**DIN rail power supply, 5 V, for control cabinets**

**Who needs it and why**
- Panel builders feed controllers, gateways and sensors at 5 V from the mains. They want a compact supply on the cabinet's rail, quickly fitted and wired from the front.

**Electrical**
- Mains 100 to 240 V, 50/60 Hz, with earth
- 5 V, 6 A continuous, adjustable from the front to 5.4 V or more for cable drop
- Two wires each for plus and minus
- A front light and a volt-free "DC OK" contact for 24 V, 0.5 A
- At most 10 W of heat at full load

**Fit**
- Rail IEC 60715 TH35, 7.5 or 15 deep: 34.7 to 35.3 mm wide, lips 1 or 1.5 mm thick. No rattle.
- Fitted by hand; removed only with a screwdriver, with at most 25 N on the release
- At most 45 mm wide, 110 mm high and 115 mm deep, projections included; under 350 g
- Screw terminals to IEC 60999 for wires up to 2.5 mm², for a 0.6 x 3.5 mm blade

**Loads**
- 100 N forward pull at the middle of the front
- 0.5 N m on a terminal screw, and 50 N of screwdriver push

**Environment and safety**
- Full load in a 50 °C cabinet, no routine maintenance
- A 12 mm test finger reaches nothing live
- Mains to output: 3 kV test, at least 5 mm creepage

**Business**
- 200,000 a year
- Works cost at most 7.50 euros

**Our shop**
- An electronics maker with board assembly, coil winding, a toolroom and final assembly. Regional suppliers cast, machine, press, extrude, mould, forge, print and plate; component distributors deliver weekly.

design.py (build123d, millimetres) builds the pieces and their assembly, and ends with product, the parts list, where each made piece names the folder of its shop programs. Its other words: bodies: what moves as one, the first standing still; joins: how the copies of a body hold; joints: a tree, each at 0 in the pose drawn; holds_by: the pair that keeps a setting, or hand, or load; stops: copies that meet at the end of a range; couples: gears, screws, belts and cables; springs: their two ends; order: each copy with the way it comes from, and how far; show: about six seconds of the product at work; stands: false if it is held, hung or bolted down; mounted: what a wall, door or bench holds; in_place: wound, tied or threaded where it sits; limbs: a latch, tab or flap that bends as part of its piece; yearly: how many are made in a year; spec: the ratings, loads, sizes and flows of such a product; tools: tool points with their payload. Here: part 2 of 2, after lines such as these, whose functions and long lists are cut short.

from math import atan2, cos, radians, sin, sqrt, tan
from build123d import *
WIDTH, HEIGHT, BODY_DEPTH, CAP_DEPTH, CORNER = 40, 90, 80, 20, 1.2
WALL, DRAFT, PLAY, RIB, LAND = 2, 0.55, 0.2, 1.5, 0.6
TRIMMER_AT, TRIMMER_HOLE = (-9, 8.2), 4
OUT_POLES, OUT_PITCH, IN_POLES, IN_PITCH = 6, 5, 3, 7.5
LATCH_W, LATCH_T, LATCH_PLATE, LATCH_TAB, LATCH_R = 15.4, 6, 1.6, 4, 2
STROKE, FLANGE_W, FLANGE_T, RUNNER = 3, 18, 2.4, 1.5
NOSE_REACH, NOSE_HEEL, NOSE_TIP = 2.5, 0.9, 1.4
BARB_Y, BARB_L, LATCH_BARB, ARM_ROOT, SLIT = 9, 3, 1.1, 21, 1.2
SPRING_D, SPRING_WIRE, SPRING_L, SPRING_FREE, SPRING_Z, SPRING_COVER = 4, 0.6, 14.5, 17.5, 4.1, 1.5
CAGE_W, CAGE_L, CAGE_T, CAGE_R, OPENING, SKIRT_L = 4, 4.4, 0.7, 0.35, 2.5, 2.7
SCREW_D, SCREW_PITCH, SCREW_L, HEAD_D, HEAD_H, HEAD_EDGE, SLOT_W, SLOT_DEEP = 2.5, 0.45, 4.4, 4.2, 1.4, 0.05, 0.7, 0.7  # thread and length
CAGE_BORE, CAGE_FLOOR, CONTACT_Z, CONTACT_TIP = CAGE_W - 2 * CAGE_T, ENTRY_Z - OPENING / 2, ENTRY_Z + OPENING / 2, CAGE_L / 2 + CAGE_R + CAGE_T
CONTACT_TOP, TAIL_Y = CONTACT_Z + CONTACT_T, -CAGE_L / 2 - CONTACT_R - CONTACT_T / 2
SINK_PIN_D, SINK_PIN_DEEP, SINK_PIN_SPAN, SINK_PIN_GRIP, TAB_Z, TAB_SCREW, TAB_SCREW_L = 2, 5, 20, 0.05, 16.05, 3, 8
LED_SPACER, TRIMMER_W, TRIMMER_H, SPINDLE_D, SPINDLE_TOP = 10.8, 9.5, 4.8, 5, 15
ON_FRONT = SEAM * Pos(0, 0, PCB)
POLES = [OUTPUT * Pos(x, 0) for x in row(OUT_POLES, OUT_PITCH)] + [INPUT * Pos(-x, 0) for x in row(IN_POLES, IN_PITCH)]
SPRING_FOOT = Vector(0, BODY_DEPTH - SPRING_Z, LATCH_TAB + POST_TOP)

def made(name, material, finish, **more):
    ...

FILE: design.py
def thread(male, start, length):
    return [{"male": male, "d": SCREW_D, "pitch": SCREW_PITCH, "from": [0, 0, start], "to": [0, 0, start + length]}]


def copies(name, numbers):
    return [f"{name}-{n}" for n in numbers]


def put(names, way, travel):
    return {"put": names, "from": way, "travel": travel}


def barb_arm(name, side):
    """An arm of the latch, which bends in as its barb passes the channel's lip."""
    low, high = sorted((side * (LATCH_W / 2 - RUNNER - PLAY), side * FLANGE_W / 2))
    return {"name": name, "of": "Latch-1", "box": [[low, BARB_Y - PLAY, -1], [high, ARM_ROOT - LAND, LATCH_T + 1]],
            "at": [side * (LATCH_W - RUNNER) / 2, BODY_DEPTH - PLAY - LATCH_T / 2, LATCH_TAB + ARM_ROOT - LAND], "axis": [0, side, 0], "range": [0, 4]}


FRONT, REAR, RIGHT, LEFT, ABOVE, BELOW = [0, -1, 0], [0, 1, 0], [1, 0, 0], [-1, 0, 0], [0, 0, 1], [0, 0, -1]
SIDES = {"Output": range(1, 7), "Input": range(7, 10)}
EVERY_POLE = range(1, 10)
LAYERS = ["Bobbin-1", "Primary winding-1", "Primary tape-1", "Secondary winding-1", "Secondary tape-1", "Bias winding-1", "Bias tape-1"]
ON_SINKS = {1: ("Heat sink-1", "MOSFET-1"), 2: ("Rectifier sink-1", "Rectifier-1")}
TRIMMER = "cermet trimmer 2k 0.5 W, 9.5 mm square, with spindle"

product = {
    "name": "DIN rail switching power supply, 5 V 6 A",
    "yearly": 200000,
    "pieces": {
        **made("Body", "PC-ABS V0", "#5aaed6 plastic"),
        **made("Cap", "PC-ABS V0", "#efeceb plastic"),
        **made("Label", "polyester film", "#e6e6d6 plastic"),
        **made("Latch", "acetal (POM)", "white plastic"),
        **made("Latch spring", "spring steel", "steel"),
        **made("Main board", "FR4", "green plastic"),
        **made("Input board", "FR4", "green plastic"),
        **made("Output board", "FR4", "green plastic"),
        **made("Output block", "PA6 V0", "#2c6e3c plastic"),
        **made("Input block", "PA6 V0", "#2c6e3c plastic"),
        **made("Cage", "steel DC01", "nickel", threads=thread(False, CONTACT_TOP, 2 * CAGE_T)),
        **made("Contact", "brass C260", "tin"),
        **made("Terminal screw", "bolt steel 23MnB4", "nickel", threads=thread(True, 0, SCREW_L - SCREW_PITCH)),
        **made("Bobbin", "PBT-GF30 V0", "black plastic"),
        **made("Bobbin pin", "brass C260", "tin"),
        **made("Bias winding", "copper winding", "copper"),
        **made("Primary winding", "copper winding", "copper"),
        **made("Secondary winding", "copper winding", "copper"),  # triple-insulated wire
        **made("Bias tape", "insulation winding", "yellow plastic"),  # all four are polyester tape
        **made("Primary tape", "insulation winding", "yellow plastic"),
        **made("Secondary tape", "insulation winding", "yellow plastic"),
        **made("Core tape", "insulation winding", "yellow plastic"),
        **made("Core half", "ceramic ferrite MnZn", "#38383a plastic"),
        **made("Choke bobbin", "PBT-GF30 V0", "black plastic"),
        **made("Choke core", "ceramic ferrite MnZn", "#38383a plastic"),
        **made("Choke winding", "copper winding", "copper"),
        **made("Choke rod", "ceramic ferrite NiZn", "#38383a plastic"),
        **made("Output coil", "copper winding", "copper"),
        **made("Heat sink", "aluminium 6063-T6", "black anodised aluminium"),
        **made("Rectifier sink", "aluminium 6063-T6", "black anodised aluminium"),
        **made("Sink pin", "brass C260", "tin"),
        "Mains header": {"bought": "right-angle pin header, 3 pins at 5.08 mm, 250 V 3 A", "material": "PBT-GF30 V0", "finish": "black plastic", "grams": 0.3},
        "Output header": {"bought": "right-angle pin header, 7 pins at 2.54 mm, 3 A a pin", "material": "PBT-GF30 V0", "finish": "black plastic", "grams": 0.5},
        "MOSFET": {"bought": "N-channel MOSFET 650 V 7 A, insulated TO-220, loses 1.2 W", "material": "epoxy moulding compound", "finish": "black plastic", "grams": 2},
        "Rectifier": {"bought": "dual Schottky diode 60 V 30 A, TO-220 with metal tab, loses 2.8 W", "material": "epoxy moulding compound", "finish": "black plastic", "grams": 2},
        "Tab screw": {"bought": f"ISO7045 M{TAB_SCREW}x{TAB_SCREW_L}"},
        "Wave washer": {"bought": f"DIN137 M{TAB_SCREW}"},
        "Thermal link": {"bought": "axial thermal link, opens at 110 C, 250 V 10 A", "material": "brass C260", "finish": "tin", "grams": 1},
        "LED": {"bought": "green 3 mm LED 2 V 10 mA on a spacer", "material": "PC", "finish": "#1d6b32 plastic", "grams": 0.3},
        "Trimmer": {"bought": TRIMMER, "material": "PBT-GF30 V0", "finish": "blue plastic", "grams": 0.8},
        "Trimmer spindle": {"bought": TRIMMER, "material": "PA6 V0", "finish": "#1c2440 plastic", "grams": 0.3},
    },
    "bodies": {
        "frame": ["Body-1"], "latch": ["Latch-1"], "spindle": ["Trimmer spindle-1"],
        **{f"screw {n}": [f"Terminal screw-{n}"] for n in EVERY_POLE},
        **{f"cage {n}": [f"Cage-{n}"] for n in EVERY_POLE},
    },
    "joins": [
        ["Cap-1", "Body-1", "snap"], ["Label-1", "Cap-1", "glue"],
        *[[f"Contact-{n}", f"{side} block-1", "press"] for side, poles in SIDES.items() for n in poles],
        *[[f"Contact-{n}", f"{side} board-1", "solder"] for side, poles in SIDES.items() for n in poles],
        ["Mains header-1", "Input board-1", "solder"], ["Output header-1", "Output board-1", "solder"],
        ["LED-1", "Output board-1", "solder"], ["Trimmer-1", "Output board-1", "solder"],
        *[[pin, "Bobbin-1", "press"] for pin in copies("Bobbin pin", range(1, 9))],
        *[[outer, inner, "glue"] for inner, outer in zip(LAYERS, LAYERS[1:])],  # varnish, as on the chokes
        *[[f"{name} winding-1", f"Bobbin pin-{n}", "solder"] for name, pins in (("Bias", (1, 2)), ("Primary", (3, 4)), ("Secondary", (5, 6, 7, 8))) for n in pins],
        ["Core half-1", "Core half-2", "glue"], *[[f"Core half-{n}", other, "glue"] for n in (1, 2) for other in ("Bobbin-1", "Core tape-1")],
        *[[pin, "Choke bobbin-1", "press"] for pin in copies("Bobbin pin", range(9, 13))],
        *[[f"Choke winding-{n}", f"Bobbin pin-{pin}", "solder"] for n, pins in ((1, (9, 10)), (2, (11, 12))) for pin in pins],
        *[[f"Choke {name}-{n}", "Choke bobbin-1", "glue"] for name in ("winding", "core") for n in (1, 2)],
        ["Choke core-1", "Choke core-2", "glue"], ["Output coil-1", "Choke rod-1", "glue"],
        *[[f"Sink pin-{pin}", sink, "press"] for n, (sink, _) in ON_SINKS.items() for pin in (2 * n - 1, 2 * n)],
        *[[name, "Main board-1", "solder"] for name in ("Mains header-1", "Output header-1", *copies("Bobbin pin", range(1, 13)), *copies("Sink pin", range(1, 5)),
                                                         "Output coil-1", "MOSFET-1", "Rectifier-1", "Thermal link-1")],
    ],
    "joints": [
        {"name": "latch", "type": "slide", "on": "frame", "moves": "latch", "at": SPRING_FOOT, "axis": BELOW, "range": [0, STROKE]},
        {"name": "voltage", "type": "hinge", "on": "frame", "moves": "spindle", "at": (ON_FRONT * Pos(*TRIMMER_AT, TRIMMER_H)).position, "axis": REAR,
         "range": [-65, 215], "holds_by": ["Trimmer spindle-1", "Trimmer-1"]},
        *[{"name": f"screw {n}", "type": "hinge", "on": "frame", "moves": f"screw {n}", "at": (pole * Pos(0, 0, CONTACT_TOP + SCREW_L)).position, "axis": REAR,
           "range": [0, 360 * OPENING / SCREW_PITCH]} for n, pole in enumerate(POLES, 1)],
        *[{"name": f"clamp {n}", "type": "slide", "on": "frame", "moves": f"cage {n}", "at": (pole * Pos(0, 0, CONTACT_Z)).position, "axis": FRONT,
           "range": [0, OPENING]} for n, pole in enumerate(POLES, 1)],
    ],
    "couples": [{"follows": f"clamp {n}", "drive": f"screw {n}", "ratio": SCREW_PITCH / 360, "between": [f"Cage-{n}", f"Terminal screw-{n}"]} for n in EVERY_POLE],
    "stops": [
        {"joint": "latch", "at": 0, "between": ["Latch-1", "Body-1"]}, {"joint": "latch", "at": STROKE, "between": ["left barb", "Body-1"]},
        *[{"joint": f"clamp {n}", "at": at, "between": [f"Cage-{n}", f"Contact-{n}"]} for n in EVERY_POLE for at in (0, OPENING)],
    ],
    "limbs": [barb_arm("left barb", -1), barb_arm("right barb", 1)],
    "springs": [{"copy": "Latch spring-1", "from": ["frame", SPRING_FOOT], "to": ["latch", SPRING_FOOT + (0, 0, SPRING_L)]}],
    "order": [
        {"group": "transformer", "steps": [
            {"put": ["Bobbin-1"]}, put(copies("Bobbin pin", range(1, 9)), LEFT, 10),
            *[{"put": [layer], "in_place": "wound"} for layer in LAYERS[1:]],
            put(["Core half-1"], ABOVE, 20), put(["Core half-2"], BELOW, 20), {"put": ["Core tape-1"], "in_place": "wound"}]},
        {"group": "mains choke", "steps": [
            {"put": ["Choke bobbin-1"]}, put(copies("Bobbin pin", range(9, 13)), LEFT, 10), {"put": copies("Choke winding", (1, 2)), "in_place": "wound"},
            put(["Choke core-1"], ABOVE, 15), put(["Choke core-2"], BELOW, 15)]},
        {"group": "output choke", "steps": [{"put": ["Output coil-1"]}, put(["Choke rod-1"], FRONT, 20)]},
        *[{"group": f"sink {n}", "steps": [
            {"put": [sink]}, put(copies("Sink pin", (2 * n - 1, 2 * n)), LEFT, 10),
            *[put([name], FRONT, 15) for name in (package, f"Wave washer-{n}", f"Tab screw-{n}")]]} for n, (sink, package) in ON_SINKS.items()],
        *[{"group": f"pole {n}", "steps": [
            {"put": [f"Cage-{n}"]}, put([f"Contact-{n}"], BELOW if n <= OUT_POLES else ABOVE, 8), put([f"Terminal screw-{n}"], FRONT, 8)]} for n in EVERY_POLE],
        *[{"group": f"{side} terminals", "steps": [{"put": [f"{side} block-1"]}, *[put([f"@pole {n}"], REAR, 18) for n in poles]]} for side, poles in SIDES.items()],
        {"group": "input", "steps": [{"put": ["Input board-1"]}, put(["Mains header-1"], REAR, 10), put(["@Input terminals"], FRONT, 20)]},
        {"group": "output", "steps": [
            {"put": ["Output board-1"]}, put(["Output header-1"], REAR, 10), put(["@Output terminals"], FRONT, 20),
            put(["LED-1"], FRONT, 20), put(["Trimmer-1", "Trimmer spindle-1"], FRONT, 25)]},
        {"group": "boards", "steps": [
            {"put": ["Main board-1"]},
            *[put([f"@{group}"], RIGHT, 35) for group in ("transformer", "mains choke", "output choke", "sink 1", "sink 2", "input", "output")],
            put(["Thermal link-1"], RIGHT, 35)]},
        {"put": ["Body-1"]}, put(["Latch-1"], BELOW, 32), put(["Latch spring-1"], REAR, 10),  # the spring goes in squeezed
        put(["@boards"], FRONT, 80), put(["Cap-1"], FRONT, 30), put(["Label-1"], FRONT, 10),
    ],
    "show": [
        {"move": {"latch": STROKE}, "seconds": 0.7}, {"move": {"latch": 0}, "seconds": 0.3},
        {"move": {f"screw {n}": 1080 for n in EVERY_POLE}, "seconds": 2.5},
        {"light": True, "seconds": 1}, {"move": {"voltage": 150}, "seconds": 1.5},
    ],
    "stands": False, "mounted": ["Body-1"],
    "spec": {
        "size": [WIDTH, BODY_DEPTH + CAP_DEPTH + NOSE_HEEL - PLAY, HEIGHT + LATCH_TAB], "grams": 285,
        "mates": [["Body-1", "DIN foot"], ["Core half-1", "ETD core 29"], ["Bobbin-1", "ETD bobbin 29"]],
        "swap": {"pull": FRONT, "grip": "Body-1", "release": "latch", "live": False, "tools": True},  # it tilts out at the foot and lifts off
        "volts": 230, "amps": 1.1, "hz": 50, "ka": 1.5, "bil_kv": 4, "watts": 30, "watts_lost": 8.5, "cooling": "AN", "ip": 20,  # 100 to 240 V, 50 or 60 Hz
        "loads": [{"joint": "screw 9", "newton_metres": 0.5}, {"on": "Terminal screw-9", "newtons": 50, "way": REAR}, {"on": "Cap-1", "newtons": 100, "way": FRONT}],
    },
}
